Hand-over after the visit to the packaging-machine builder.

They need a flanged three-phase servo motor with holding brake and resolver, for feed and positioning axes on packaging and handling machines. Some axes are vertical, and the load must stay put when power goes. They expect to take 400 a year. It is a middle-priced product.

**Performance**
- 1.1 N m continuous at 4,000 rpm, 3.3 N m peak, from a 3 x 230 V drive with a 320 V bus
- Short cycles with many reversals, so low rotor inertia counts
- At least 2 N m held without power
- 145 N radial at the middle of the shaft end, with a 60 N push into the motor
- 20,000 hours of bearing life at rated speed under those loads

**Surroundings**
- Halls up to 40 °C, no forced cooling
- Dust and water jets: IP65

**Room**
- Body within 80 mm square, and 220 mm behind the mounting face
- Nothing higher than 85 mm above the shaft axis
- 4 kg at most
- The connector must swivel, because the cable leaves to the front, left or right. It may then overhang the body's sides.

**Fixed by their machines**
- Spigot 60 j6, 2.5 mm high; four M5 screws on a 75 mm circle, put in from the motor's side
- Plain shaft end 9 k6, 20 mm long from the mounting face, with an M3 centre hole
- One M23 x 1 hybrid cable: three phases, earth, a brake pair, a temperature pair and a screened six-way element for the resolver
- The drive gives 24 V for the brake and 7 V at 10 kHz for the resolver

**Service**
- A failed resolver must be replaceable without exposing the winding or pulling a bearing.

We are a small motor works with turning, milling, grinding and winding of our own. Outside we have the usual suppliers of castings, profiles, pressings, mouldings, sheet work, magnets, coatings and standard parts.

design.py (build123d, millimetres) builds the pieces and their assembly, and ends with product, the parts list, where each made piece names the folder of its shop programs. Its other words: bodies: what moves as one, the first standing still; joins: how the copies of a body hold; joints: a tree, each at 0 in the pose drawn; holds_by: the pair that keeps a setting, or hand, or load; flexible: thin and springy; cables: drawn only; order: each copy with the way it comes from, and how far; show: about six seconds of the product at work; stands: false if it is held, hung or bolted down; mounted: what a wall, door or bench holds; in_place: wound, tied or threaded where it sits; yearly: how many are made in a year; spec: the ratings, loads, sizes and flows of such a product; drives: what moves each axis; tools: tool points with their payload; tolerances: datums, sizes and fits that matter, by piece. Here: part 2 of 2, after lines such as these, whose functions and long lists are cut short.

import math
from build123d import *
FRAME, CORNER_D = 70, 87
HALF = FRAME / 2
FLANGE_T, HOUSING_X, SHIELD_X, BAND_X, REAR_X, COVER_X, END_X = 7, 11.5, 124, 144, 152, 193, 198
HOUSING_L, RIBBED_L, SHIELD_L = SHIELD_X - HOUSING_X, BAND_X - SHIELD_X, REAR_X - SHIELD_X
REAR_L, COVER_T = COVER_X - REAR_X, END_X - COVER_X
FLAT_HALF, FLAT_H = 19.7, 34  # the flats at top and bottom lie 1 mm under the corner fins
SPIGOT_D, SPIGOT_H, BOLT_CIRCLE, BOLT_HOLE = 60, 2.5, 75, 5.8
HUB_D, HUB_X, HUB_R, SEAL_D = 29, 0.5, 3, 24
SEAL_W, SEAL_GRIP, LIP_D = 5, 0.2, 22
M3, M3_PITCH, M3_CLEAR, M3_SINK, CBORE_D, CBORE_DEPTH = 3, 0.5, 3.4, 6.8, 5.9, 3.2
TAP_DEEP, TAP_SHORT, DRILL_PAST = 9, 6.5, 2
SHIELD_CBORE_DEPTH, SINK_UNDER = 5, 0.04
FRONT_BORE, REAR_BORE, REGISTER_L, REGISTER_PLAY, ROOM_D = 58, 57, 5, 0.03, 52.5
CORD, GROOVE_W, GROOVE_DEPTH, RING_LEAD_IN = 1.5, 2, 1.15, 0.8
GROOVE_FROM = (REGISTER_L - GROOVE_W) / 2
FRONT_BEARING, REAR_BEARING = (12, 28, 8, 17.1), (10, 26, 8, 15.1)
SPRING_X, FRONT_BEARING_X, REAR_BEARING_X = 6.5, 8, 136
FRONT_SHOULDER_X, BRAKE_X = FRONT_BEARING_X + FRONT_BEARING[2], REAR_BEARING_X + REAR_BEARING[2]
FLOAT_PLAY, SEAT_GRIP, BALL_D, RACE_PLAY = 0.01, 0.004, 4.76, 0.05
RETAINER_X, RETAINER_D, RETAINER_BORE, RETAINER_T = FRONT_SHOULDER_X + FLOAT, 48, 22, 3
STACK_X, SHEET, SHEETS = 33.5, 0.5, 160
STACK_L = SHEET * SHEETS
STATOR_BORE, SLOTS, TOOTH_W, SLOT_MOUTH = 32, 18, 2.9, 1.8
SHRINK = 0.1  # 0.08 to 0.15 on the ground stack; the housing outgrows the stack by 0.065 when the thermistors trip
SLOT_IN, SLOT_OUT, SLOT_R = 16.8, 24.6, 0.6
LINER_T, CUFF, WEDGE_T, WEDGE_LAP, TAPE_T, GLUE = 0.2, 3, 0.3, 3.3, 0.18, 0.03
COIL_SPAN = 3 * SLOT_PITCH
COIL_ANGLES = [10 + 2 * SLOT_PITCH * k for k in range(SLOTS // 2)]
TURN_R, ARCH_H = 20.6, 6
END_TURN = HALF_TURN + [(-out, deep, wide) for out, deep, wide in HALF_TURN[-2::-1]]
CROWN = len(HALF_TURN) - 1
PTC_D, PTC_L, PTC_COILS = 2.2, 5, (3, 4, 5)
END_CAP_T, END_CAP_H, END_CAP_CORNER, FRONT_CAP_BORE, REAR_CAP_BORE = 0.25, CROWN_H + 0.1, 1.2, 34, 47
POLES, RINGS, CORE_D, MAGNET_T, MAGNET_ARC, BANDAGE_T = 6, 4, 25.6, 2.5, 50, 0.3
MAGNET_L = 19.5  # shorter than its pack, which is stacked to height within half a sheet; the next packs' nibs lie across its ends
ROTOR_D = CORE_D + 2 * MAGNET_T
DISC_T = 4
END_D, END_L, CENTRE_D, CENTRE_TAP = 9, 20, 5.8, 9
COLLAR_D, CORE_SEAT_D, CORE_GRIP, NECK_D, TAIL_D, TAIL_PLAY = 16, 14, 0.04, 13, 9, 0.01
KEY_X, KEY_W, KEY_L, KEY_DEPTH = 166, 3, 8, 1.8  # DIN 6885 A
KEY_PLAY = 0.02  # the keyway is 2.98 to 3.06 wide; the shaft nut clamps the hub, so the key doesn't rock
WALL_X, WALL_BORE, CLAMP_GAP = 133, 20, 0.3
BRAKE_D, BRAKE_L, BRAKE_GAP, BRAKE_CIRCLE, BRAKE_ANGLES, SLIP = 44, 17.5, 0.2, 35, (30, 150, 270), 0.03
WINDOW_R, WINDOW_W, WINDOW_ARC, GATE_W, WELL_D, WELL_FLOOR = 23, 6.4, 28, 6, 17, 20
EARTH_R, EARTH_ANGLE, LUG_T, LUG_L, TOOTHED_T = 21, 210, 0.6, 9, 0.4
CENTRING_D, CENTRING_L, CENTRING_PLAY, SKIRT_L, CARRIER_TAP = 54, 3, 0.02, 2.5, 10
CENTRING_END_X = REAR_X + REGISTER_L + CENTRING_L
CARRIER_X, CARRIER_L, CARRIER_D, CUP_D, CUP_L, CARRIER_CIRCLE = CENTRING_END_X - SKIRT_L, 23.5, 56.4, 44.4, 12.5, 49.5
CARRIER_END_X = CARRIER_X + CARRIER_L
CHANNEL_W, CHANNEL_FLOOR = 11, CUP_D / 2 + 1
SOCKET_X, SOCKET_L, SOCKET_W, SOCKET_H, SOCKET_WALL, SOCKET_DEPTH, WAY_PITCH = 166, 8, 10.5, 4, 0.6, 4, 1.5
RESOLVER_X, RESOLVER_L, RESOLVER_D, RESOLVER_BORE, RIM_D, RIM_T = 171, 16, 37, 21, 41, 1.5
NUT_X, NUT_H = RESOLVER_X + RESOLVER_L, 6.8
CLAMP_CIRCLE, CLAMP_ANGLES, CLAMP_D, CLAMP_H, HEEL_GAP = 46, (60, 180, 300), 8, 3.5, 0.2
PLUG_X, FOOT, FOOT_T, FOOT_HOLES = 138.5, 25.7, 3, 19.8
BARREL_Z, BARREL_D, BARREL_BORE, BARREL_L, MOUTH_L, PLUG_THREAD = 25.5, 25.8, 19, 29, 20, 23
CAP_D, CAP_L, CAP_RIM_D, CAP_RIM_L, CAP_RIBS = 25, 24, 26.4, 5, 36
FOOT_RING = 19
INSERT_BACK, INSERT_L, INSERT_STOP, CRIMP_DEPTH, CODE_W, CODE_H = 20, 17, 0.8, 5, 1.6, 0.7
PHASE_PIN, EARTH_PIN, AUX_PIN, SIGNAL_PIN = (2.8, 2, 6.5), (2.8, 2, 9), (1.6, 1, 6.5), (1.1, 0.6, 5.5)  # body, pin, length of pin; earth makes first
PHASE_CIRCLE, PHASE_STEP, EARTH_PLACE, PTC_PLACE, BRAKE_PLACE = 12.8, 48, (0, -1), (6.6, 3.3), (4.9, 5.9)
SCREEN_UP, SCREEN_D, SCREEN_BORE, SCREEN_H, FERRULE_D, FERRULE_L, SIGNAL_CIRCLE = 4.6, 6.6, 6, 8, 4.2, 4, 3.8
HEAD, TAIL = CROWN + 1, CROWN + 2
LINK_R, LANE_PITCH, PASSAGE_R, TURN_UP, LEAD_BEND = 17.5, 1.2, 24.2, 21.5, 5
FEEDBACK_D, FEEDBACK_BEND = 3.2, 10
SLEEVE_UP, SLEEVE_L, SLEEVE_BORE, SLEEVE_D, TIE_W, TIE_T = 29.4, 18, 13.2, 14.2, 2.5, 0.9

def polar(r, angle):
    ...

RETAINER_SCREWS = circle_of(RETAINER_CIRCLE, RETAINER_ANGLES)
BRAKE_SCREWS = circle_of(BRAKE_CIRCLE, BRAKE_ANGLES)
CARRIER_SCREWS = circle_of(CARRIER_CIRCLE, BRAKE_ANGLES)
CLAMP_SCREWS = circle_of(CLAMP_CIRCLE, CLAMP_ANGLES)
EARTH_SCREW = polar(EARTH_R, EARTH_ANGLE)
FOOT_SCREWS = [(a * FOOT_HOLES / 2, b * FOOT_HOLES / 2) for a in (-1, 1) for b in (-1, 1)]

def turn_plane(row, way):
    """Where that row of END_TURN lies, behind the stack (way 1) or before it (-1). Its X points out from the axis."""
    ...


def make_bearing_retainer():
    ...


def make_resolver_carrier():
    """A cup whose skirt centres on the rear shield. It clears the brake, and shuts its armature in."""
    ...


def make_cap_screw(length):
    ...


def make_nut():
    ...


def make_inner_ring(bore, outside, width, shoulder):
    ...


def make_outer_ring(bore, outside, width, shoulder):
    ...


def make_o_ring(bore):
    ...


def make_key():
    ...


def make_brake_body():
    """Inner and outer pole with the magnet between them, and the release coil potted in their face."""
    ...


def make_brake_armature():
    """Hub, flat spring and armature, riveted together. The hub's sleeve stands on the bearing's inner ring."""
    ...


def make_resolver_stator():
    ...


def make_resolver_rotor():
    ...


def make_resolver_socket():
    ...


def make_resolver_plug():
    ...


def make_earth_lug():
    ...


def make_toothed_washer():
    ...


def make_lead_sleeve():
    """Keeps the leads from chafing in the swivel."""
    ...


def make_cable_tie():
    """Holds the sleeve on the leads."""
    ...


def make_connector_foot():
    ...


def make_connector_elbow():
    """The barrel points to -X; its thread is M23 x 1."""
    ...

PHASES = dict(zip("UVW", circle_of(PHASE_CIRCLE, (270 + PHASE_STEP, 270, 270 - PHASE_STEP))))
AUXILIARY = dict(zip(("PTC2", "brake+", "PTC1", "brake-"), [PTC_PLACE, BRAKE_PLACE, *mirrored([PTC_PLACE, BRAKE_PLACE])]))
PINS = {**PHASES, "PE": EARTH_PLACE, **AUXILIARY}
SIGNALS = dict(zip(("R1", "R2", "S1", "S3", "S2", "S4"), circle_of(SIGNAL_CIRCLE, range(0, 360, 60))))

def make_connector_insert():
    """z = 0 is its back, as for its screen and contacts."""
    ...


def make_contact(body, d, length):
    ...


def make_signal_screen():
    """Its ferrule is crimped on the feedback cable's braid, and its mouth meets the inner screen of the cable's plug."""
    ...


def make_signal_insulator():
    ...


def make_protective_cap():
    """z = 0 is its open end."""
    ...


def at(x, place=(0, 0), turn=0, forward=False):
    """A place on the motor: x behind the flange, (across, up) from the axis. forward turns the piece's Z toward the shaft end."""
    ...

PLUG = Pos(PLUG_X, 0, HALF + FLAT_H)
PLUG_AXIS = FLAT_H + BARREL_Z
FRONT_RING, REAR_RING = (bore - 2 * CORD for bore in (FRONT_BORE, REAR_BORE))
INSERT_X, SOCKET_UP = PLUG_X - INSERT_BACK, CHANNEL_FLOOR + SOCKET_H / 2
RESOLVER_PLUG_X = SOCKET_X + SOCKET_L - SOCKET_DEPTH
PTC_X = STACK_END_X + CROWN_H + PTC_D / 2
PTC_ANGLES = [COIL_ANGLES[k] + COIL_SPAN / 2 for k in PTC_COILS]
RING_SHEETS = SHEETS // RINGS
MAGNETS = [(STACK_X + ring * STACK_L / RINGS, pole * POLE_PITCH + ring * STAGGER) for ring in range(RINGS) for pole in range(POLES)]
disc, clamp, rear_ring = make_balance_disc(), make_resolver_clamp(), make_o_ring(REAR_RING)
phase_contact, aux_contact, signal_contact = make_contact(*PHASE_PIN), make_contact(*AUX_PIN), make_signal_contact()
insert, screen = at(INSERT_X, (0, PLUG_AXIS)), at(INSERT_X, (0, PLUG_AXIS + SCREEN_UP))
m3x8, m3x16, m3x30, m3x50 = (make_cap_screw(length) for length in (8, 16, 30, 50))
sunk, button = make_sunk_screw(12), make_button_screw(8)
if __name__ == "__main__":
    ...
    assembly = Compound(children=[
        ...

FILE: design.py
        at(FRONT_BEARING_X) * make_inner_ring(*FRONT_BEARING),  # Front bearing inner ring-1
        at(FRONT_BEARING_X) * make_outer_ring(*FRONT_BEARING),  # Front bearing outer ring-1
        at(RETAINER_X) * make_bearing_retainer(),  # Bearing retainer-1
        *[at(RETAINER_X + RETAINER_T - SINK_UNDER, p) * sunk for p in RETAINER_SCREWS],  # Retainer screw, thread lock
        at(REAR_BEARING_X) * make_inner_ring(*REAR_BEARING),  # Rear bearing inner ring-1
        at(REAR_BEARING_X) * make_outer_ring(*REAR_BEARING),  # Rear bearing outer ring-1
        at(BRAKE_X) * make_brake_body(),  # Brake body-1
        at(BRAKE_X) * make_brake_armature(),  # Brake armature-1
        *[at(WALL_X, p, forward=True) * m3x16 for p in BRAKE_SCREWS],  # Brake screw, thread lock
        at(KEY_X, (0, TAIL_D / 2 - KEY_DEPTH)) * make_key(),  # Brake key-1
        at(CARRIER_X) * make_resolver_carrier(),  # Resolver carrier-1
        *[at(CARRIER_END_X, p) * m3x30 for p in CARRIER_SCREWS],  # Carrier screw
        at(RESOLVER_X) * make_resolver_stator(),  # Resolver stator-1
        at(RESOLVER_X) * make_resolver_rotor(),  # Resolver rotor-1
        at(NUT_X) * make_nut(),  # Shaft nut, thread lock-1
        *[at(CARRIER_END_X, p, a) * clamp for p, a in zip(CLAMP_SCREWS, CLAMP_ANGLES)],  # Resolver clamp
        *[at(CARRIER_END_X + CLAMP_H, p) * m3x8 for p in CLAMP_SCREWS],  # Clamp screw, thread lock
        at(SOCKET_X, (0, SOCKET_UP)) * make_resolver_socket(),  # Resolver socket-1
        at(RESOLVER_PLUG_X, (0, SOCKET_UP)) * make_resolver_plug(),  # Resolver plug-1
        at(WALL_X, EARTH_SCREW, forward=True) * make_toothed_washer(),  # Toothed washer-1
        at(WALL_X - TOOTHED_T, EARTH_SCREW, EARTH_ANGLE + 180, forward=True) * make_earth_lug(),  # Earth lug-1
        at(WALL_X - TOOTHED_T - LUG_T, EARTH_SCREW, forward=True) * make_cap_screw(6),  # Earth screw-1
        Pos(PLUG_X, 0, HALF + SLEEVE_UP) * make_lead_sleeve(),  # Lead sleeve-1
        Pos(PLUG_X, 0, HALF + SLEEVE_UP) * make_cable_tie(),  # Cable tie-1
        PLUG * Pos(0, 0, GROOVE_DEPTH / 2) * make_o_ring(FOOT_RING),  # Connector O-ring-1
        PLUG * make_connector_foot(),  # Connector foot-1
        PLUG * make_connector_elbow(),  # Connector elbow-1
        insert * make_connector_insert(),  # Connector insert-1
        *[insert * Pos(*p) * phase_contact for p in PHASES.values()],  # Phase contact
        insert * Pos(*EARTH_PLACE) * make_contact(*EARTH_PIN),  # Earth contact-1
        *[insert * Pos(*p) * aux_contact for p in AUXILIARY.values()],  # Auxiliary contact
        screen * make_signal_screen(),  # Signal screen-1
        screen * make_signal_insulator(),  # Signal insulator-1
        *[screen * Pos(*p) * signal_contact for p in SIGNALS.values()],  # Signal contact
        at(PLUG_X - BARREL_L, (0, PLUG_AXIS)) * make_protective_cap(),  # Protective cap-1
        *[PLUG * Pos(*p, FOOT_T) * button for p in FOOT_SCREWS],  # Connector screw, thread lock
    ])


# Leads
# The eight single leads are cut 65 mm longer: their contacts are crimped before the elbow goes on, and then stand 41 mm out of its mouth to be
# latched in the insert. The spare lies coiled in the barrel, held back by the tie under the neck; it isn't drawn
# The feedback cable comes with its screen on and six loose crimp contacts at its other end, which a cord draws through to the rear as the insert goes home.
# The socket is larger than the way over the brake, so the contacts are latched in it only there. The cable rises on the swivel's axis.

# Where each single lead rises in the connector's neck, as (rearward, across) from its axis
RISERS = {"U": (-3.8, 3), "V": (-3.8, 0), "W": (-3.8, -3), "PE": (-1.6, -4.6), "PTC1": (0.6, -5), "PTC2": (0.6, 5), "brake+": (2, 3.2), "brake-": (2, -3.2)}
AHEAD, BACK, UPWARD = Vector(-1, 0, 0), Vector(1, 0, 0), Vector(0, 0, 1)


def spot(x, y, up):
    return Vector(x, y, HALF + up)


def on_ring(x, r, angle):
    return spot(x, *polar(r, angle))


def along_ring(x, r, start, end):
    """Points with their directions, round the axis from one angle to another."""
    steps, way = max(1, round(abs(end - start) / 40)), math.copysign(1, end - start)
    angles = [start + (end - start) * k / steps for k in range(steps + 1)]
    return [(on_ring(x, r, a), Vector(0, *polar(way, a + 90))) for a in angles]


def arc_from(point, path):
    """The path, begun with one round arc from that point."""
    chord, way = (path[0][0] - point).normalized(), path[0][1]
    return [(point, chord * 2 * chord.dot(way) - way), *path]


def arc_to(path, point):
    chord, way = (point - path[-1][0]).normalized(), path[-1][1]
    return [*path, (point, chord * 2 * chord.dot(way) - way)]


def coil_end(k, row):
    """The top of that row of a coil's rear end turn, where a wire comes out through the tape."""
    return (at(STACK_X, turn=COIL_ANGLES[k]) * turn_plane(row, 1).location * Pos(0, -END_TURN[row][2] / 2)).position


def bead_end(k, side):
    return on_ring(PTC_X, TURN_R, PTC_ANGLES[k]) + Vector(0, *polar(side * PTC_L / 2, PTC_ANGLES[k] + 90))


def into_well(pin, up):
    """Where a lead that runs rearward begins to bend up."""
    return spot(PLUG_X + RISERS[pin][0] - LEAD_BEND, RISERS[pin][1], up), BACK


def wire(d, colour, path, pin=None, body="frame"):
    """A lead along that path; with a pin it goes on up the connector's neck to that contact."""
    through = [[body, point, way] for point, way in path]
    if pin:
        (back, y), (across, up) = RISERS[pin], PINS[pin]
        x, z = PLUG_X + back, PLUG_AXIS + up
        through += [["frame", spot(x, y, SLEEVE_UP - 1), UPWARD], ["elbow", spot(x, y, z - LEAD_BEND), UPWARD], ["elbow", spot(x - LEAD_BEND, y, z), AHEAD],
                    ["elbow", spot(INSERT_X, across, z), AHEAD], ["elbow", spot(INSERT_X - CRIMP_DEPTH, across, z), AHEAD]]
    return {"d": d, "finish": f"{colour} plastic", "through": through}


def link(first, second, lane, to):
    """The sleeved wire from the tail of one coil to the head or tail of another."""
    start, end = (COIL_ANGLES[k] + 0.7 * COIL_SPAN for k in (first, second))
    run_in = 16 + 6 * lane
    ring = along_ring(PTC_X, LINK_R - lane * LANE_PITCH, start + run_in, end - run_in)
    return wire(1, "white", arc_to(arc_from(coil_end(first, TAIL), ring), coil_end(second, to)))


def phase_lead(k, pin, colour):
    """Its joint with the head of the phase's first coil is sleeved, and laced down on the crown."""
    joint, (entry, _) = coil_end(k, CROWN), into_well(pin, TURN_UP)
    return wire(1.5, colour, [(joint, (entry + BACK * 2 - joint).normalized())], pin)


def earth_lead():
    lug = on_ring(WALL_X - TOOTHED_T - 1.5, EARTH_R, EARTH_ANGLE) + Vector(0, *polar(LUG_L, EARTH_ANGLE - 90))
    window = (spot(WALL_X, RISERS["PE"][1] - 2, TURN_UP + 0.5), Vector(3, 2.5, 1.5).normalized())
    return wire(1.5, "green", [(lug, Vector(0, *polar(1, EARTH_ANGLE - 90))), *along_ring(WALL_X - 3, PASSAGE_R - 1, 150, 125), window], "PE")


def brake_lead(pin, colour):
    start, bend = spot(BRAKE_X, RISERS[pin][1], WELL_FLOOR + 0.7), BRAKE_X - PLUG_X - RISERS[pin][0]
    return wire(1.1, colour, [(start, AHEAD), (start + (AHEAD + UPWARD) * bend, UPWARD)], pin)


def feedback_cable():
    """Three twisted pairs in a braid, from the resolver's socket to the ferrule of the signal screen."""
    z, bend = PLUG_AXIS + SCREEN_UP, FEEDBACK_BEND
    fixed = [(spot(SOCKET_X, 0, SOCKET_UP), AHEAD), (spot(CENTRING_END_X, 0, CHANNEL_FLOOR + FEEDBACK_D / 2), AHEAD), (spot(REAR_X, 0, PASSAGE_R), AHEAD),
             (spot(PLUG_X + bend, 0, PASSAGE_R), AHEAD), (spot(PLUG_X, 0, PASSAGE_R + bend), UPWARD)]
    turning = [(spot(PLUG_X, 0, z - bend), UPWARD), (spot(PLUG_X - bend, 0, z), AHEAD), (spot(INSERT_X, 0, z), AHEAD)]
    return {"d": FEEDBACK_D, "finish": "#2f8f4f plastic", "through": [*(["frame", *p] for p in fixed), *(["elbow", *p] for p in turning)]}


def resolver_leads():
    """Excitation, cosine and sine: from the resolver to its plug, and from the feedback cable's end to their contacts."""
    colours, x, z = ("white", "orange", "red", "black", "yellow", "blue"), NUT_X - 2, PLUG_AXIS + SCREEN_UP
    for k, (colour, (across, up)) in enumerate(zip(colours, SIGNALS.values())):
        y = (k - (len(colours) - 1) / 2) * WAY_PITCH
        yield wire(0.9, colour, [(spot(x, y, math.sqrt((RESOLVER_D / 2 - 1) ** 2 - y * y)), UPWARD), (spot(x, y, SOCKET_UP - LEAD_BEND), UPWARD),
                                 (spot(x - LEAD_BEND, y, SOCKET_UP), AHEAD), (spot(RESOLVER_PLUG_X + SOCKET_L, y, SOCKET_UP), AHEAD)])
        yield wire(0.6, colour, [(spot(INSERT_X, across / 2, z + up / 2), AHEAD), (spot(INSERT_X - CRIMP_DEPTH, across, z + up), AHEAD)], body="elbow")


def leads():
    return [
        phase_lead(0, "U", "black"), phase_lead(1, "V", "brown"), phase_lead(2, "W", "grey"), earth_lead(),
        *[link(k, k + 3, k % 3, HEAD) for k in range(6)],
        link(6, 7, 0, TAIL), link(7, 8, 0, TAIL),  # star point: the tails of each phase's last coil
        wire(0.8, "blue", arc_from(bead_end(0, -1), [*along_ring(PTC_X + 2, PASSAGE_R - 2, 135, 120), into_well("PTC1", TURN_UP - 0.7)]), "PTC1"),
        wire(0.8, "blue", arc_from(bead_end(2, 1), [*along_ring(PTC_X + 2, PASSAGE_R - 2, 280, 420), into_well("PTC2", TURN_UP - 0.7)]), "PTC2"),
        *[wire(0.8, "blue", arc_to(arc_from(bead_end(k, 1), along_ring(PTC_X, TURN_R + 0.2, PTC_ANGLES[k] + 16, PTC_ANGLES[k + 1] - 16)), bead_end(k + 1, -1))) for k in range(2)],
        brake_lead("brake+", "red"), brake_lead("brake-", "blue"),
        feedback_cable(), *resolver_leads(),
    ]


def copies(piece, count):
    return [f"{piece}-{k + 1}" for k in range(count)]


def put(names, way, travel):
    """One step of the assembly; way 1 comes from the rear, -1 from the front."""
    return {"put": [names] if isinstance(names, str) else names, "from": [way, 0, 0], "travel": travel}


def lower(names, travel):
    return {"put": [names] if isinstance(names, str) else names, "from": [0, 0, 1], "travel": travel}


def thread(d, pitch, start, end, male=False):
    return {"male": male, "d": d, "pitch": pitch, "from": start, "to": end}


def fit(d, z, size, **more):
    """The band of a round face."""
    return {"at": [d / 2, 0, z], "size": size, **more}


def level(r, z, within):
    """The place of a flat face."""
    return {"at": [r, 0, z], "place": within}


def register_fits(bore, z, way, size="js6", **more):
    """A register and the root of its O-ring groove."""
    return [fit(bore - REGISTER_PLAY, z + way * GROOVE_FROM / 2, size, **more), fit(bore - 2 * GROOVE_DEPTH, z + way * REGISTER_L / 2, "js9")]


STATOR_SHEETS, ROTOR_SHEETS = copies("Stator lamination", SHEETS), copies("Rotor lamination", SHEETS)
PACKS = {f"pack {ring + 1}": ROTOR_SHEETS[ring * RING_SHEETS:(ring + 1) * RING_SHEETS] for ring in range(RINGS)}
COILS, FRONT_TAPES, REAR_TAPES = (copies(piece, len(COIL_ANGLES)) for piece in ("Coil", "Front phase tape", "Rear phase tape"))
MAGNET_COPIES, SIGNAL_CONTACTS = copies("Rotor magnet", len(MAGNETS)), copies("Signal contact", len(SIGNALS))
CONTACTS = [*copies("Phase contact", len(PHASES)), "Earth contact-1", *copies("Auxiliary contact", len(AUXILIARY))]
LINERS, WEDGES = copies("Slot liner", SLOTS), copies("Slot wedge", SLOTS)
BRAKE = "permanent-magnet holding brake 44 mm, 2.5 N m, 24 V 9 W"
RESOLVER = "frameless resolver size 15, two poles, 7 V 10 kHz"
CONNECTOR = "M23 angled swivel connector, 630 V 10 A, IP67"
SIGNAL_ELEMENT = "six-way signal element with moulded-in solder pins 0.6 mm, 1 A, gold-plated"
BEARINGS = {size: {"bought": f"BEARING {size}-2RS C3, polyurea grease for 160 C", "material": "steel", "finish": "steel"} for size in (6001, 6000)}
BLACK_SCREW = {"finish": "blackened steel"}
PAPER = {"material": "aramid paper", "finish": "#e8dfc0 plastic"}
TAPE = {"bought": f"phase insulation tape, aramid paper {TAPE_T}", **PAPER, "grams": 0.1}
GOLD = {"material": "brass C360", "finish": "gold"}
INSULATOR = {"material": "PA6-GF30 V0", "finish": "orange plastic"}
GENERAL = "ISO 2768-mK"

product = {
    "name": "Flanged servo motor with brake and resolver",
    "yearly": 400,
    "pieces": {
        "Front shield": {"folder": "front_shield", "material": "aluminium 6061-T6", "finish": "aluminium"},
        "Stator housing": {"folder": "stator_housing", "material": "aluminium 6063-T6", "finish": "black paint"},
        "Rear shield": {"folder": "rear_shield", "material": "aluminium 6061-T6", "finish": "black paint"},
        "Rear housing": {"folder": "rear_housing", "material": "aluminium 6063-T6", "finish": "black paint"},
        "Rear cover": {"folder": "rear_cover", "material": "aluminium 6061-T6", "finish": "black paint"},
        "Rating label": {"folder": "rating_label", "material": "PET", "finish": "#d0d0da plastic"},
        "Shaft": {"folder": "shaft", "material": "steel C45", "finish": "steel"},
        "Stator lamination": {"folder": "stator_lamination", "material": "electrical steel M400-50A", "finish": "steel"},
        "Rotor lamination": {"folder": "rotor_lamination", "material": "electrical steel M400-50A", "finish": "steel"},
        "Balance disc": {"folder": "balance_disc", "material": "brass C360", "finish": "brass"},
        "Bearing retainer": {"folder": "bearing_retainer", "material": "mild steel S235", "finish": "zinc steel"},
        "Resolver carrier": {"folder": "resolver_carrier", "material": "aluminium 6061-T6", "finish": "aluminium"},
        "Coil": {"bought": "enamelled copper winding wire 0.56 mm, class 200, 45 turns", "material": "copper", "finish": "copper", "grams": 25},
        "Slot liner": {"bought": "formed slot liner, aramid paper 0.2", **PAPER, "grams": 0.3},
        "Slot wedge": {"bought": f"formed slot wedge, aramid paper {WEDGE_T}", **PAPER, "grams": 0.2},
        "Front phase tape": TAPE,
        "Rear phase tape": TAPE,
        "Lacing tape": {"bought": "polyester lacing tape 3 x 0.2", "material": "fabric", "finish": "white plastic", "grams": 0.2},
        "Front end-turn cap": {"bought": f"formed end-turn cap 51 x {FRONT_CAP_BORE}, aramid paper {END_CAP_T}", **PAPER, "grams": 0.7},
        "Rear end-turn cap": {"bought": f"formed end-turn cap 51 x {REAR_CAP_BORE}, aramid paper {END_CAP_T}", **PAPER, "grams": 0.5},
        "Thermistor": {"bought": "PTC thermistor DIN 44082, 155 C, with reinforced insulation", "finish": "blue plastic", "grams": 0.2},
        "Rotor magnet": {"bought": f"NdFeB magnet segment N38SH, 2.5 x {MAGNET_L}, 50 degrees, radially oriented, unmagnetised", "material": "neodymium", "finish": "nickel", "grams": 4.5},
        "Rotor bandage": {"bought": "glass banding tape with epoxy, 3 layers of 0.1", "material": "glass fibre", "finish": "#c8b870 plastic", "grams": 4.5},
        # Both bearings are sealed and greased for life; balls, cage and seals are drawn as one with the outer ring
        "Front bearing inner ring": BEARINGS[6001],
        "Front bearing outer ring": BEARINGS[6001],
        "Rear bearing inner ring": BEARINGS[6000],
        "Rear bearing outer ring": BEARINGS[6000],
        "Wave spring": {"bought": "wave spring for a 28 mm bearing, strip 2.4 x 0.4, free 2.7, 60 N at 1.5 mm", "material": "spring steel", "finish": "blackened steel", "flexible": True, "grams": 0.5},
        "Circlip": {"bought": "circlip DIN 471 12 x 1", "material": "spring steel", "finish": "blackened steel", "flexible": True, "grams": 0.5},
        "Shaft seal": {"bought": "radial shaft seal 12 x 24 x 5, form A, FKM", "material": "rubber FKM", "finish": "brass", "grams": 3},
        "Front O-ring": {"bought": f"ORING {FRONT_RING:g}x{CORD}", "material": "rubber NBR"},
        "Rear O-ring": {"bought": f"ORING {REAR_RING:g}x{CORD}", "material": "rubber NBR"},
        "Connector O-ring": {"bought": f"ORING {FOOT_RING}x{CORD}", "material": "rubber NBR"},
        "Brake body": {"bought": BRAKE, "material": "steel", "finish": "zinc steel", "grams": 155,
                       "threads": [thread(M3, M3_PITCH, [*p, 0], [*p, TAP_SHORT]) for p in BRAKE_SCREWS]},
        "Brake armature": {"bought": BRAKE, "material": "steel", "finish": "blackened steel", "grams": 60},
        "Brake key": {"bought": "parallel key DIN 6885 A 3 x 3 x 8", "material": "steel C45", "finish": "steel", "grams": 0.5},
        "Resolver stator": {"bought": RESOLVER, "material": "steel", "finish": "stainless steel", "grams": 60},
        "Resolver rotor": {"bought": RESOLVER, "material": "steel", "finish": "copper", "grams": 25},
        "Resolver clamp": {"bought": "synchro clamp 8 mm for M3", "material": "stainless steel 303", "finish": "stainless steel", "grams": 1},
        "Earth lug": {"bought": "crimp ring terminal DIN 46234 3-1", "material": "copper", "finish": "tin", "grams": 0.4},
        "Toothed washer": {"bought": "toothed washer DIN 6797 A 3.2", "material": "spring steel", "finish": "zinc steel", "grams": 0.05},
        "Lead sleeve": {"bought": "silicone glass sleeving 13 x 0.5, class H", "material": "silicone", "finish": "#b04830 rubber", "grams": 0.5},
        "Cable tie": {"bought": "heat-resistant cable tie 2.5 x 0.9", "material": "PA6", "finish": "white plastic", "grams": 0.2},
        "Connector foot": {"bought": CONNECTOR, "material": "zinc", "finish": "black paint", "grams": 14},
        "Connector elbow": {"bought": CONNECTOR, "material": "zinc", "finish": "black paint", "grams": 85,
                            "threads": [thread(PLUG_THREAD, 1, [-BARREL_L - MOUTH_L, 0, BARREL_Z], [-BARREL_L, 0, BARREL_Z], male=True)]},
        "Connector insert": {"bought": "M23 hybrid connector insert, keyed, 3 + PE at 630 V, 4 auxiliary ways and a screened element", **INSULATOR, "grams": 6},
        "Phase contact": {"bought": "crimp pin contact 2 mm, 10 A, gold-plated", **GOLD, "grams": 0.7},
        "Earth contact": {"bought": "leading crimp pin contact 2 mm for PE, gold-plated", **GOLD, "grams": 0.8},
        "Auxiliary contact": {"bought": "crimp pin contact 1 mm, 5 A, gold-plated", **GOLD, "grams": 0.2},
        "Signal screen": {"bought": "screen sleeve of a six-way signal element, with crimp ferrule", "material": "brass C360", "finish": "nickel", "grams": 1.5},
        "Signal insulator": {"bought": SIGNAL_ELEMENT, **INSULATOR, "grams": 0.4},
        "Signal contact": {"bought": SIGNAL_ELEMENT, **GOLD, "grams": 0.1},
        "Resolver socket": {"bought": "keyed wire-to-wire socket, housing for latch-in crimp contacts, 6 ways at 1.5 mm, friction lock, 150 C", **INSULATOR, "grams": 0.5},
        "Resolver plug": {"bought": "keyed wire-to-wire plug, 6 ways at 1.5 mm, friction lock, 150 C", **INSULATOR, "grams": 0.4},
        "Protective cap": {"bought": "protective screw cap M23 x 1", "material": "PA6", "finish": "black plastic", "grams": 3.5,
                           "threads": [thread(PLUG_THREAD, 1, [0, 0, 0], [0, 0, 2.5 - CAP_L])]},
        "Face screw, thread lock": {"bought": "ISO4762 M3x16", **BLACK_SCREW},
        "Shield screw": {"bought": "ISO4762 M3x30", **BLACK_SCREW},
        "Cover screw": {"bought": "ISO4762 M3x50", **BLACK_SCREW},
        "Connector screw, thread lock": {"bought": "ISO7380 M3x8", **BLACK_SCREW},
        # The thread lock of the retainer's screws also seals their holes, which go right through
        "Retainer screw, thread lock": {"bought": "ISO10642 M3x12"},
        "Brake screw, thread lock": {"bought": "ISO4762 M3x16", **BLACK_SCREW},
        "Carrier screw": {"bought": "ISO4762 M3x30", **BLACK_SCREW},
        "Clamp screw, thread lock": {"bought": "ISO4762 M3x8", **BLACK_SCREW},
        "Earth screw": {"bought": "ISO4762 M3x6"},
        "Shaft nut, thread lock": {"bought": "ISO4032 M8x1"},
    },
    "bodies": {
        "frame": ["Front shield-1"],
        "rotor": ["Shaft-1", *ROTOR_SHEETS, *copies("Balance disc", 2), *MAGNET_COPIES, "Rotor bandage-1", "Circlip-1", "Front bearing inner ring-1",
                  "Rear bearing inner ring-1", "Brake key-1", "Brake armature-1", "Resolver rotor-1", "Shaft nut, thread lock-1"],
        "elbow": ["Connector elbow-1", "Connector insert-1", *CONTACTS, "Signal screen-1", "Signal insulator-1", *SIGNAL_CONTACTS, "Protective cap-1"],
    },
    "joins": [
        *[[a, b, "weld"] for a, b in zip(STATOR_SHEETS, STATOR_SHEETS[1:])],  # laser seams along the notches
        # shrunk on over a retaining compound for 200 C; the least fit alone still holds 90 N m when the thermistors trip
        *[[sheet, "Stator housing-1", "press"] for sheet in STATOR_SHEETS],
        # impregnating varnish bonds liners, wedges, coils, tapes, lacing and caps to each other and to every sheet; one join of each is listed
        *[[liner, STATOR_SHEETS[0], "glue"] for liner in LINERS],
        *[[wedge, liner, "glue"] for wedge, liner in zip(WEDGES, LINERS)],
        *[[coil, LINERS[2 * k], "glue"] for k, coil in enumerate(COILS)],
        ["Front end-turn cap-1", "Lacing tape-1", "glue"], ["Rear end-turn cap-1", "Lacing tape-2", "glue"],
        *[[lacing, tape, "glue"] for lacing, tapes in zip(copies("Lacing tape", 2), (FRONT_TAPES, REAR_TAPES)) for tape in tapes],
        *[[tape, coil, "tie"] for tapes in (FRONT_TAPES, REAR_TAPES) for tape, coil in zip(tapes, COILS)],
        *[[bead, REAR_TAPES[k], "glue"] for bead, k in zip(copies("Thermistor", 3), PTC_COILS)],
        # core and discs sit on a straight knurl, which is drawn as a plain seat
        *[[piece, "Shaft-1", "press"] for piece in (*ROTOR_SHEETS, *copies("Balance disc", 2), "Front bearing inner ring-1", "Rear bearing inner ring-1")],
        *[[a, b, "glue"] for pack in PACKS.values() for a, b in zip(pack, pack[1:])],  # bonding varnish
        # each magnet is glued between the nibs of the 40 sheets under it, which take its torque; only the bandage's bond over magnets and discs is listed
        *[["Rotor bandage-1", piece, "glue"] for piece in (*MAGNET_COPIES, *copies("Balance disc", 2))],
        ["Cable tie-1", "Lead sleeve-1", "tie"],
        ["Circlip-1", "Shaft-1", "snap"],
        ["Shaft seal-1", "Front shield-1", "press"],
        # insert and contacts latch in, by catches that aren't drawn
        ["Connector insert-1", "Connector elbow-1", "press"],
        *[[contact, "Connector insert-1", "press"] for contact in (*CONTACTS, "Signal screen-1")],
        ["Signal insulator-1", "Signal screen-1", "press"],
        ["Resolver socket-1", "Resolver carrier-1", "glue"],  # a neutral-curing (alkoxy) silicone adhesive, on the channel's floor
        ["Resolver plug-1", "Resolver socket-1", "press"],
        ["Rating label-1", "Stator housing-1", "glue"],
    ],
    "joints": [
        {"name": "shaft", "type": "hinge", "on": "frame", "moves": "rotor", "at": [FRONT_SHOULDER_X, 0, HALF], "axis": [1, 0, 0]},
        {"name": "connector swivel", "type": "hinge", "on": "frame", "moves": "elbow", "at": [PLUG_X, 0, HALF + FLAT_H + FOOT_T], "axis": [0, 0, 1],
         "range": [-135, 135], "holds_by": ["Connector foot-1", "Connector elbow-1"]},
    ],
    # 0.66 N m/A: 1.7 A at rated torque, 5 A at the peak; 40 V per 1,000 rpm, 4,000 rpm
    "drives": [{"joint": "shaft", "by": ["Coil-1", "Rotor bandage-1"], "rated": 1.1, "peak": 3.3, "speed": 24000, "brake": True}],
    "tools": [{"on": "Shaft-1", "at": [-END_L / 2, 0, HALF], "payload_kg": 14.8}],

    # Supply and signals all come from the drive in the cabinet, through the one connector (power contacts of 10 A):
    # - power: 3 x 230 V from the drive's 320 V bus, 1.7 A, 5 A peak; leads U, V, W of 0.75 mm2 to three coils in series each, in star
    # - earth: lead PE of 0.75 mm2 to the lug on the rear shield
    # - brake: 24 V, 0.38 A from the drive's brake output, which has the free-wheel varistor; leads brake+ and brake-
    # - resolver: 7 V, 10 kHz, 50 mA on R1 and R2; cosine on S1 and S3, sine on S2 and S4, to the drive's feedback input;
    #   through plug and socket, three twisted pairs in a braid, and the insert's screened element, whose screen is earthed at the drive
    # - thermistors: three in series, 2.5 V at most, on PTC1 and PTC2 to the drive's temperature input
    # Fuses and the limit on current over time are the drive's.
    # The stop button is at the machine: the drive slows the shaft, drops the brake's supply and cuts the torque.
    "cables": leads(),
    "order": [
        {"group": "stator", "steps": [
            {"put": [STATOR_SHEETS[0]]}, *[put(sheet, 1, 2) for sheet in STATOR_SHEETS[1:]],  # welded, and ground outside on a mandrel in the bore
            put(LINERS, 1, 90),
            put(WEDGES, 1, 90),  # one stroke of the inserter draws each coil in with its two wedges; they are listed in turn
            *[{"put": [coil], "in_place": "wound"} for coil in COILS],
            *[{"put": [tape], "in_place": "wound"} for tape in (*FRONT_TAPES, *REAR_TAPES)],
            put(copies("Thermistor", 3), 1, 10),
            {"put": copies("Lacing tape", 2), "in_place": "tied"},
            put("Front end-turn cap-1", -1, 15), put("Rear end-turn cap-1", 1, 15)]},
        *[{"group": name, "steps": [{"put": [pack[0]]}, *[put(sheet, 1, 2) for sheet in pack[1:]]]} for name, pack in PACKS.items()],
        # The packs are pressed on one at a time, oiled, with the shaft's collar standing on a sleeve; the ram clocks each by its nibs.
        {"group": "rotor", "steps": [
            {"put": ["Shaft-1"]}, put("Balance disc-1", 1, 170), *[put(f"@{name}", 1, 165) for name in PACKS], put("Balance disc-2", 1, 90),
            *[{"put": [magnet], "from": [0, *polar(1, a + MAGNET_ARC / 2)], "travel": 10} for magnet, (_, a) in zip(MAGNET_COPIES, MAGNETS)],
            {"put": ["Rotor bandage-1"], "in_place": "wound"}]},  # then the rotor is magnetised to six poles, in one pulse, and balanced
        {"group": "drive end", "steps": [
            {"put": ["Front shield-1"]}, put("Wave spring-1", 1, 15), put(["Front bearing inner ring-1", "Front bearing outer ring-1"], 1, 15),
            put("Bearing retainer-1", 1, 10), put(copies("Retainer screw, thread lock", 3), 1, 20), put("Front O-ring-1", 1, 10)]},
        {"group": "brake end", "steps": [
            {"put": ["Rear shield-1"]}, put(["Rear bearing inner ring-1", "Rear bearing outer ring-1"], 1, 25),
            put("Brake body-1", 1, 20), put(copies("Brake screw, thread lock", 3), -1, 35),
            put("Toothed washer-1", -1, 20), put("Earth lug-1", -1, 20), put("Earth screw-1", -1, 25), put("Rear O-ring-1", -1, 10), put("Rear O-ring-2", 1, 25)]},
        {"group": "cover", "steps": [{"put": ["Rear cover-1"]}, put("Rear O-ring-3", -1, 10)]},
        {"group": "housing", "steps": [{"put": ["Stator housing-1"]}, put("@stator", -1, 120)]},  # warmed to 190 C, which opens it by 0.23
        # The motor is built up on its rotor. The shaft's far end stands on the anvil and a sleeve bears on each inner ring, so no ball takes the press's force.
        {"put": ["@rotor"]},
        put("@drive end", -1, 45), put("Circlip-1", -1, 35), put("Shaft seal-1", -1, 30),
        put("@housing", 1, 190),  # on guide rails, against the magnets' pull
        put(copies("Face screw, thread lock", 8), -1, 25),
        put("@brake end", 1, 80),  # the sleeve goes in through the brake body's bore
        put(copies("Shield screw", 4), 1, 45),
        lower("Brake key-1", 30), put("Brake armature-1", 1, 55),
        put("Resolver carrier-1", 1, 45), put(copies("Carrier screw", 3), 1, 45),
        put(["Resolver stator-1", "Resolver rotor-1"], 1, 30), put("Shaft nut, thread lock-1", 1, 10),
        put(copies("Resolver clamp", 3), 1, 15), put(copies("Clamp screw, thread lock", 3), 1, 20),
        {"group": "sleeve", "steps": [{"put": ["Lead sleeve-1"]}, {"put": ["Cable tie-1"], "in_place": "tied"}]},
        lower("@sleeve", 10), lower("Connector O-ring-1", 20),
        lower(["Connector foot-1", "Connector elbow-1"], 20),
        *[{"put": [screw], "path": [[0, 0, 8.5], [0, math.copysign(15, y), 0]]} for screw, (_, y) in zip(copies("Connector screw, thread lock", 4), FOOT_SCREWS)],
        {"group": "element", "steps": [{"put": ["Signal screen-1"]}, put(["Signal insulator-1", *SIGNAL_CONTACTS], -1, 25)]},
        {"group": "insert", "steps": [{"put": ["Connector insert-1"]}, put(CONTACTS, 1, 30), put("@element", 1, 30)]},
        put("@insert", -1, 35),
        lower("Resolver socket-1", 10),  # it takes the contacts of the feedback cable, which now lies in the channel
        put("Resolver plug-1", 1, 5),
        put("Rear housing-1", 1, 45), put("@cover", 1, 10), put(copies("Cover screw", 4), 1, 55),
        lower("Rating label-1", 5), put("Protective cap-1", -1, 25),
    ],
    "show": [
        {"move": {"connector swivel": 90}, "seconds": 1},
        {"move": {"connector swivel": 0}, "seconds": 1},
        {"move": {"shaft": 90}, "seconds": 0.5},
        {"move": {"shaft": -180}, "seconds": 1},
        {"move": {"shaft": 1440}, "seconds": 2.5, "steady": True},
    ],
    # Held so, the rotor runs within 0.15 of the stator's middle in a gap of 0.4, and the resolver within 0.1 (0.04 as a rule) in its gap of 0.35
    "tolerances": {
        "Front shield": {"general": GENERAL, "datums": [[HALF - 3, 0, HOUSING_X], [(FRONT_BORE - REGISTER_PLAY) / 2, 0, HOUSING_X + GROOVE_FROM / 2]], "features": [
            *register_fits(FRONT_BORE, HOUSING_X, 1),
            fit(SPIGOT_D, -SPIGOT_H / 2, [-0.007, 0.012], position=0.04),  # j6
            fit(FRONT_BEARING[1] + FLOAT_PLAY, FRONT_BEARING_X + 4, "H7", position=0.02, ra=0.8),
            fit(SEAL_D, HUB_X + SEAL_W / 2, "H8", position=0.05),
            level(FRONT_BEARING[1] / 2 - 1.5, SPRING_X, 0.05), level(RETAINER_D / 2 - 2, RETAINER_X, 0.1)]},
        "Rear shield": {"general": GENERAL, "datums": [[HALF - 3, 0, 0], [REAR_BEARING[1] / 2, 0, REAR_BEARING_X - SHIELD_X + 4]], "features": [
            fit(REAR_BEARING[1], REAR_BEARING_X - SHIELD_X + 4, "H7", ra=0.8), level(WALL_BORE / 2 + 1.5, REAR_BEARING_X - SHIELD_X, 0.05),
            *register_fits(REAR_BORE, 0, -1, position=0.03), *register_fits(REAR_BORE, SHIELD_L, 1, "js7"),
            fit(CENTRING_D - CENTRING_PLAY, CENTRING_END_X - SHIELD_X - CENTRING_L / 2, "js6", position=0.025),
            fit(BRAKE_D, SHIELD_L, "H7", position=0.05), level(BRAKE_D / 2 - 2, BRAKE_X - CLAMP_GAP - SHIELD_X, 0.05)]},
        "Stator housing": {"general": GENERAL, "datums": [[HALF - 3, 0, 0], [FRONT_BORE / 2, 0, HOUSING_L / 2]], "features": [
            fit(FRONT_BORE, HOUSING_L / 2, "H6"), fit(REAR_BORE, HOUSING_L - REGISTER_L, "H7", position=0.02), level(HALF - 3, HOUSING_L, 0.05)]},
        "Rear housing": {"general": GENERAL, "features": [fit(REAR_BORE, REAR_L / 2, "H7")]},
        "Rear cover": {"general": GENERAL, "features": register_fits(REAR_BORE, 0, -1, "js7")},
        "Resolver carrier": {"general": GENERAL, "datums": [[CUP_D / 2 + 2, 0, SKIRT_L], [CENTRING_D / 2, 0, SKIRT_L / 2]], "features": [
            fit(CENTRING_D, SKIRT_L / 2, "H6"), fit(RESOLVER_D, CARRIER_L - 5, "H6", position=0.02), fit(CUP_D, CUP_L / 2, "H10")]},
        # the bore is the datum: it sits on the mandrel while the outside is ground true to it
        "Stator lamination": {"general": GENERAL, "datums": [[SLOT_OUT + 1, 0, 0], [STATOR_BORE / 2, 0, SHEET / 2]], "features": [
            {"at": [0, (FRONT_BORE + SHRINK) / 2, SHEET / 2], "size": [0, 0.05], "position": 0.05}, fit(STATOR_BORE, SHEET / 2, [0, 0.08])]},
        "Rotor lamination": {"general": GENERAL, "features": [fit(CORE_SEAT_D, SHEET / 2, [-0.05, 0.02]), fit(CORE_D, SHEET / 2, [-0.05, 0.03])]},
        "Balance disc": {"general": GENERAL, "features": [fit(CORE_SEAT_D, DISC_T / 2, "H7"), fit(ROTOR_D, DISC_T / 2, "h9")]},
        "Shaft": {"general": GENERAL, "datums": [[COLLAR_D / 2 - 1, 0, FRONT_SHOULDER_X], [(FRONT_BEARING[0] + SEAT_GRIP) / 2, 0, FRONT_BEARING_X + 4]], "features": [
            fit(END_D, -END_L / 4, [0, 0.01], position=0.02, ra=0.8),  # k6, rounded to hundredths
            *[fit(bore + SEAT_GRIP, x + width / 2, "js5", ra=0.4)  # within a micron of k5 on the bearing's bore
              for (bore, _, width, _), x in ((FRONT_BEARING, FRONT_BEARING_X), (REAR_BEARING, REAR_BEARING_X))],
            fit(CORE_SEAT_D + CORE_GRIP, STACK_X + STACK_L / 2, "js8", position=0.05),
            fit(TAIL_D - TAIL_PLAY, RESOLVER_X + RESOLVER_L / 2, "js6", position=0.015),
            level(NECK_D / 2 - 1, REAR_BEARING_X, 0.1),
            *[{"at": [side * (KEY_W + KEY_PLAY) / 2, TAIL_D / 2 - KEY_DEPTH / 2, KEY_X], "place": 0.02} for side in (-1, 1)]]},
    },
    "stands": False,
    "mounted": ["Front shield-1"],
    "spec": {"grams": 3100, "size": [END_X + END_L, FRAME, None], "volts": 230, "watts": 520, "ip": 65, "rpm": 4000,
             "mates": [["Front shield-1", "PCD 75"]],
             "loads": [{"on": "Shaft-1", "newtons": 145, "way": [0, 0, -1], "at": [-END_L / 2, 0, HALF]},
                       {"on": "Shaft-1", "newtons": 60, "way": [1, 0, 0], "at": [-END_L, 0, HALF]},
                       {"joint": "shaft", "newton_metres": 3.3}]},
}
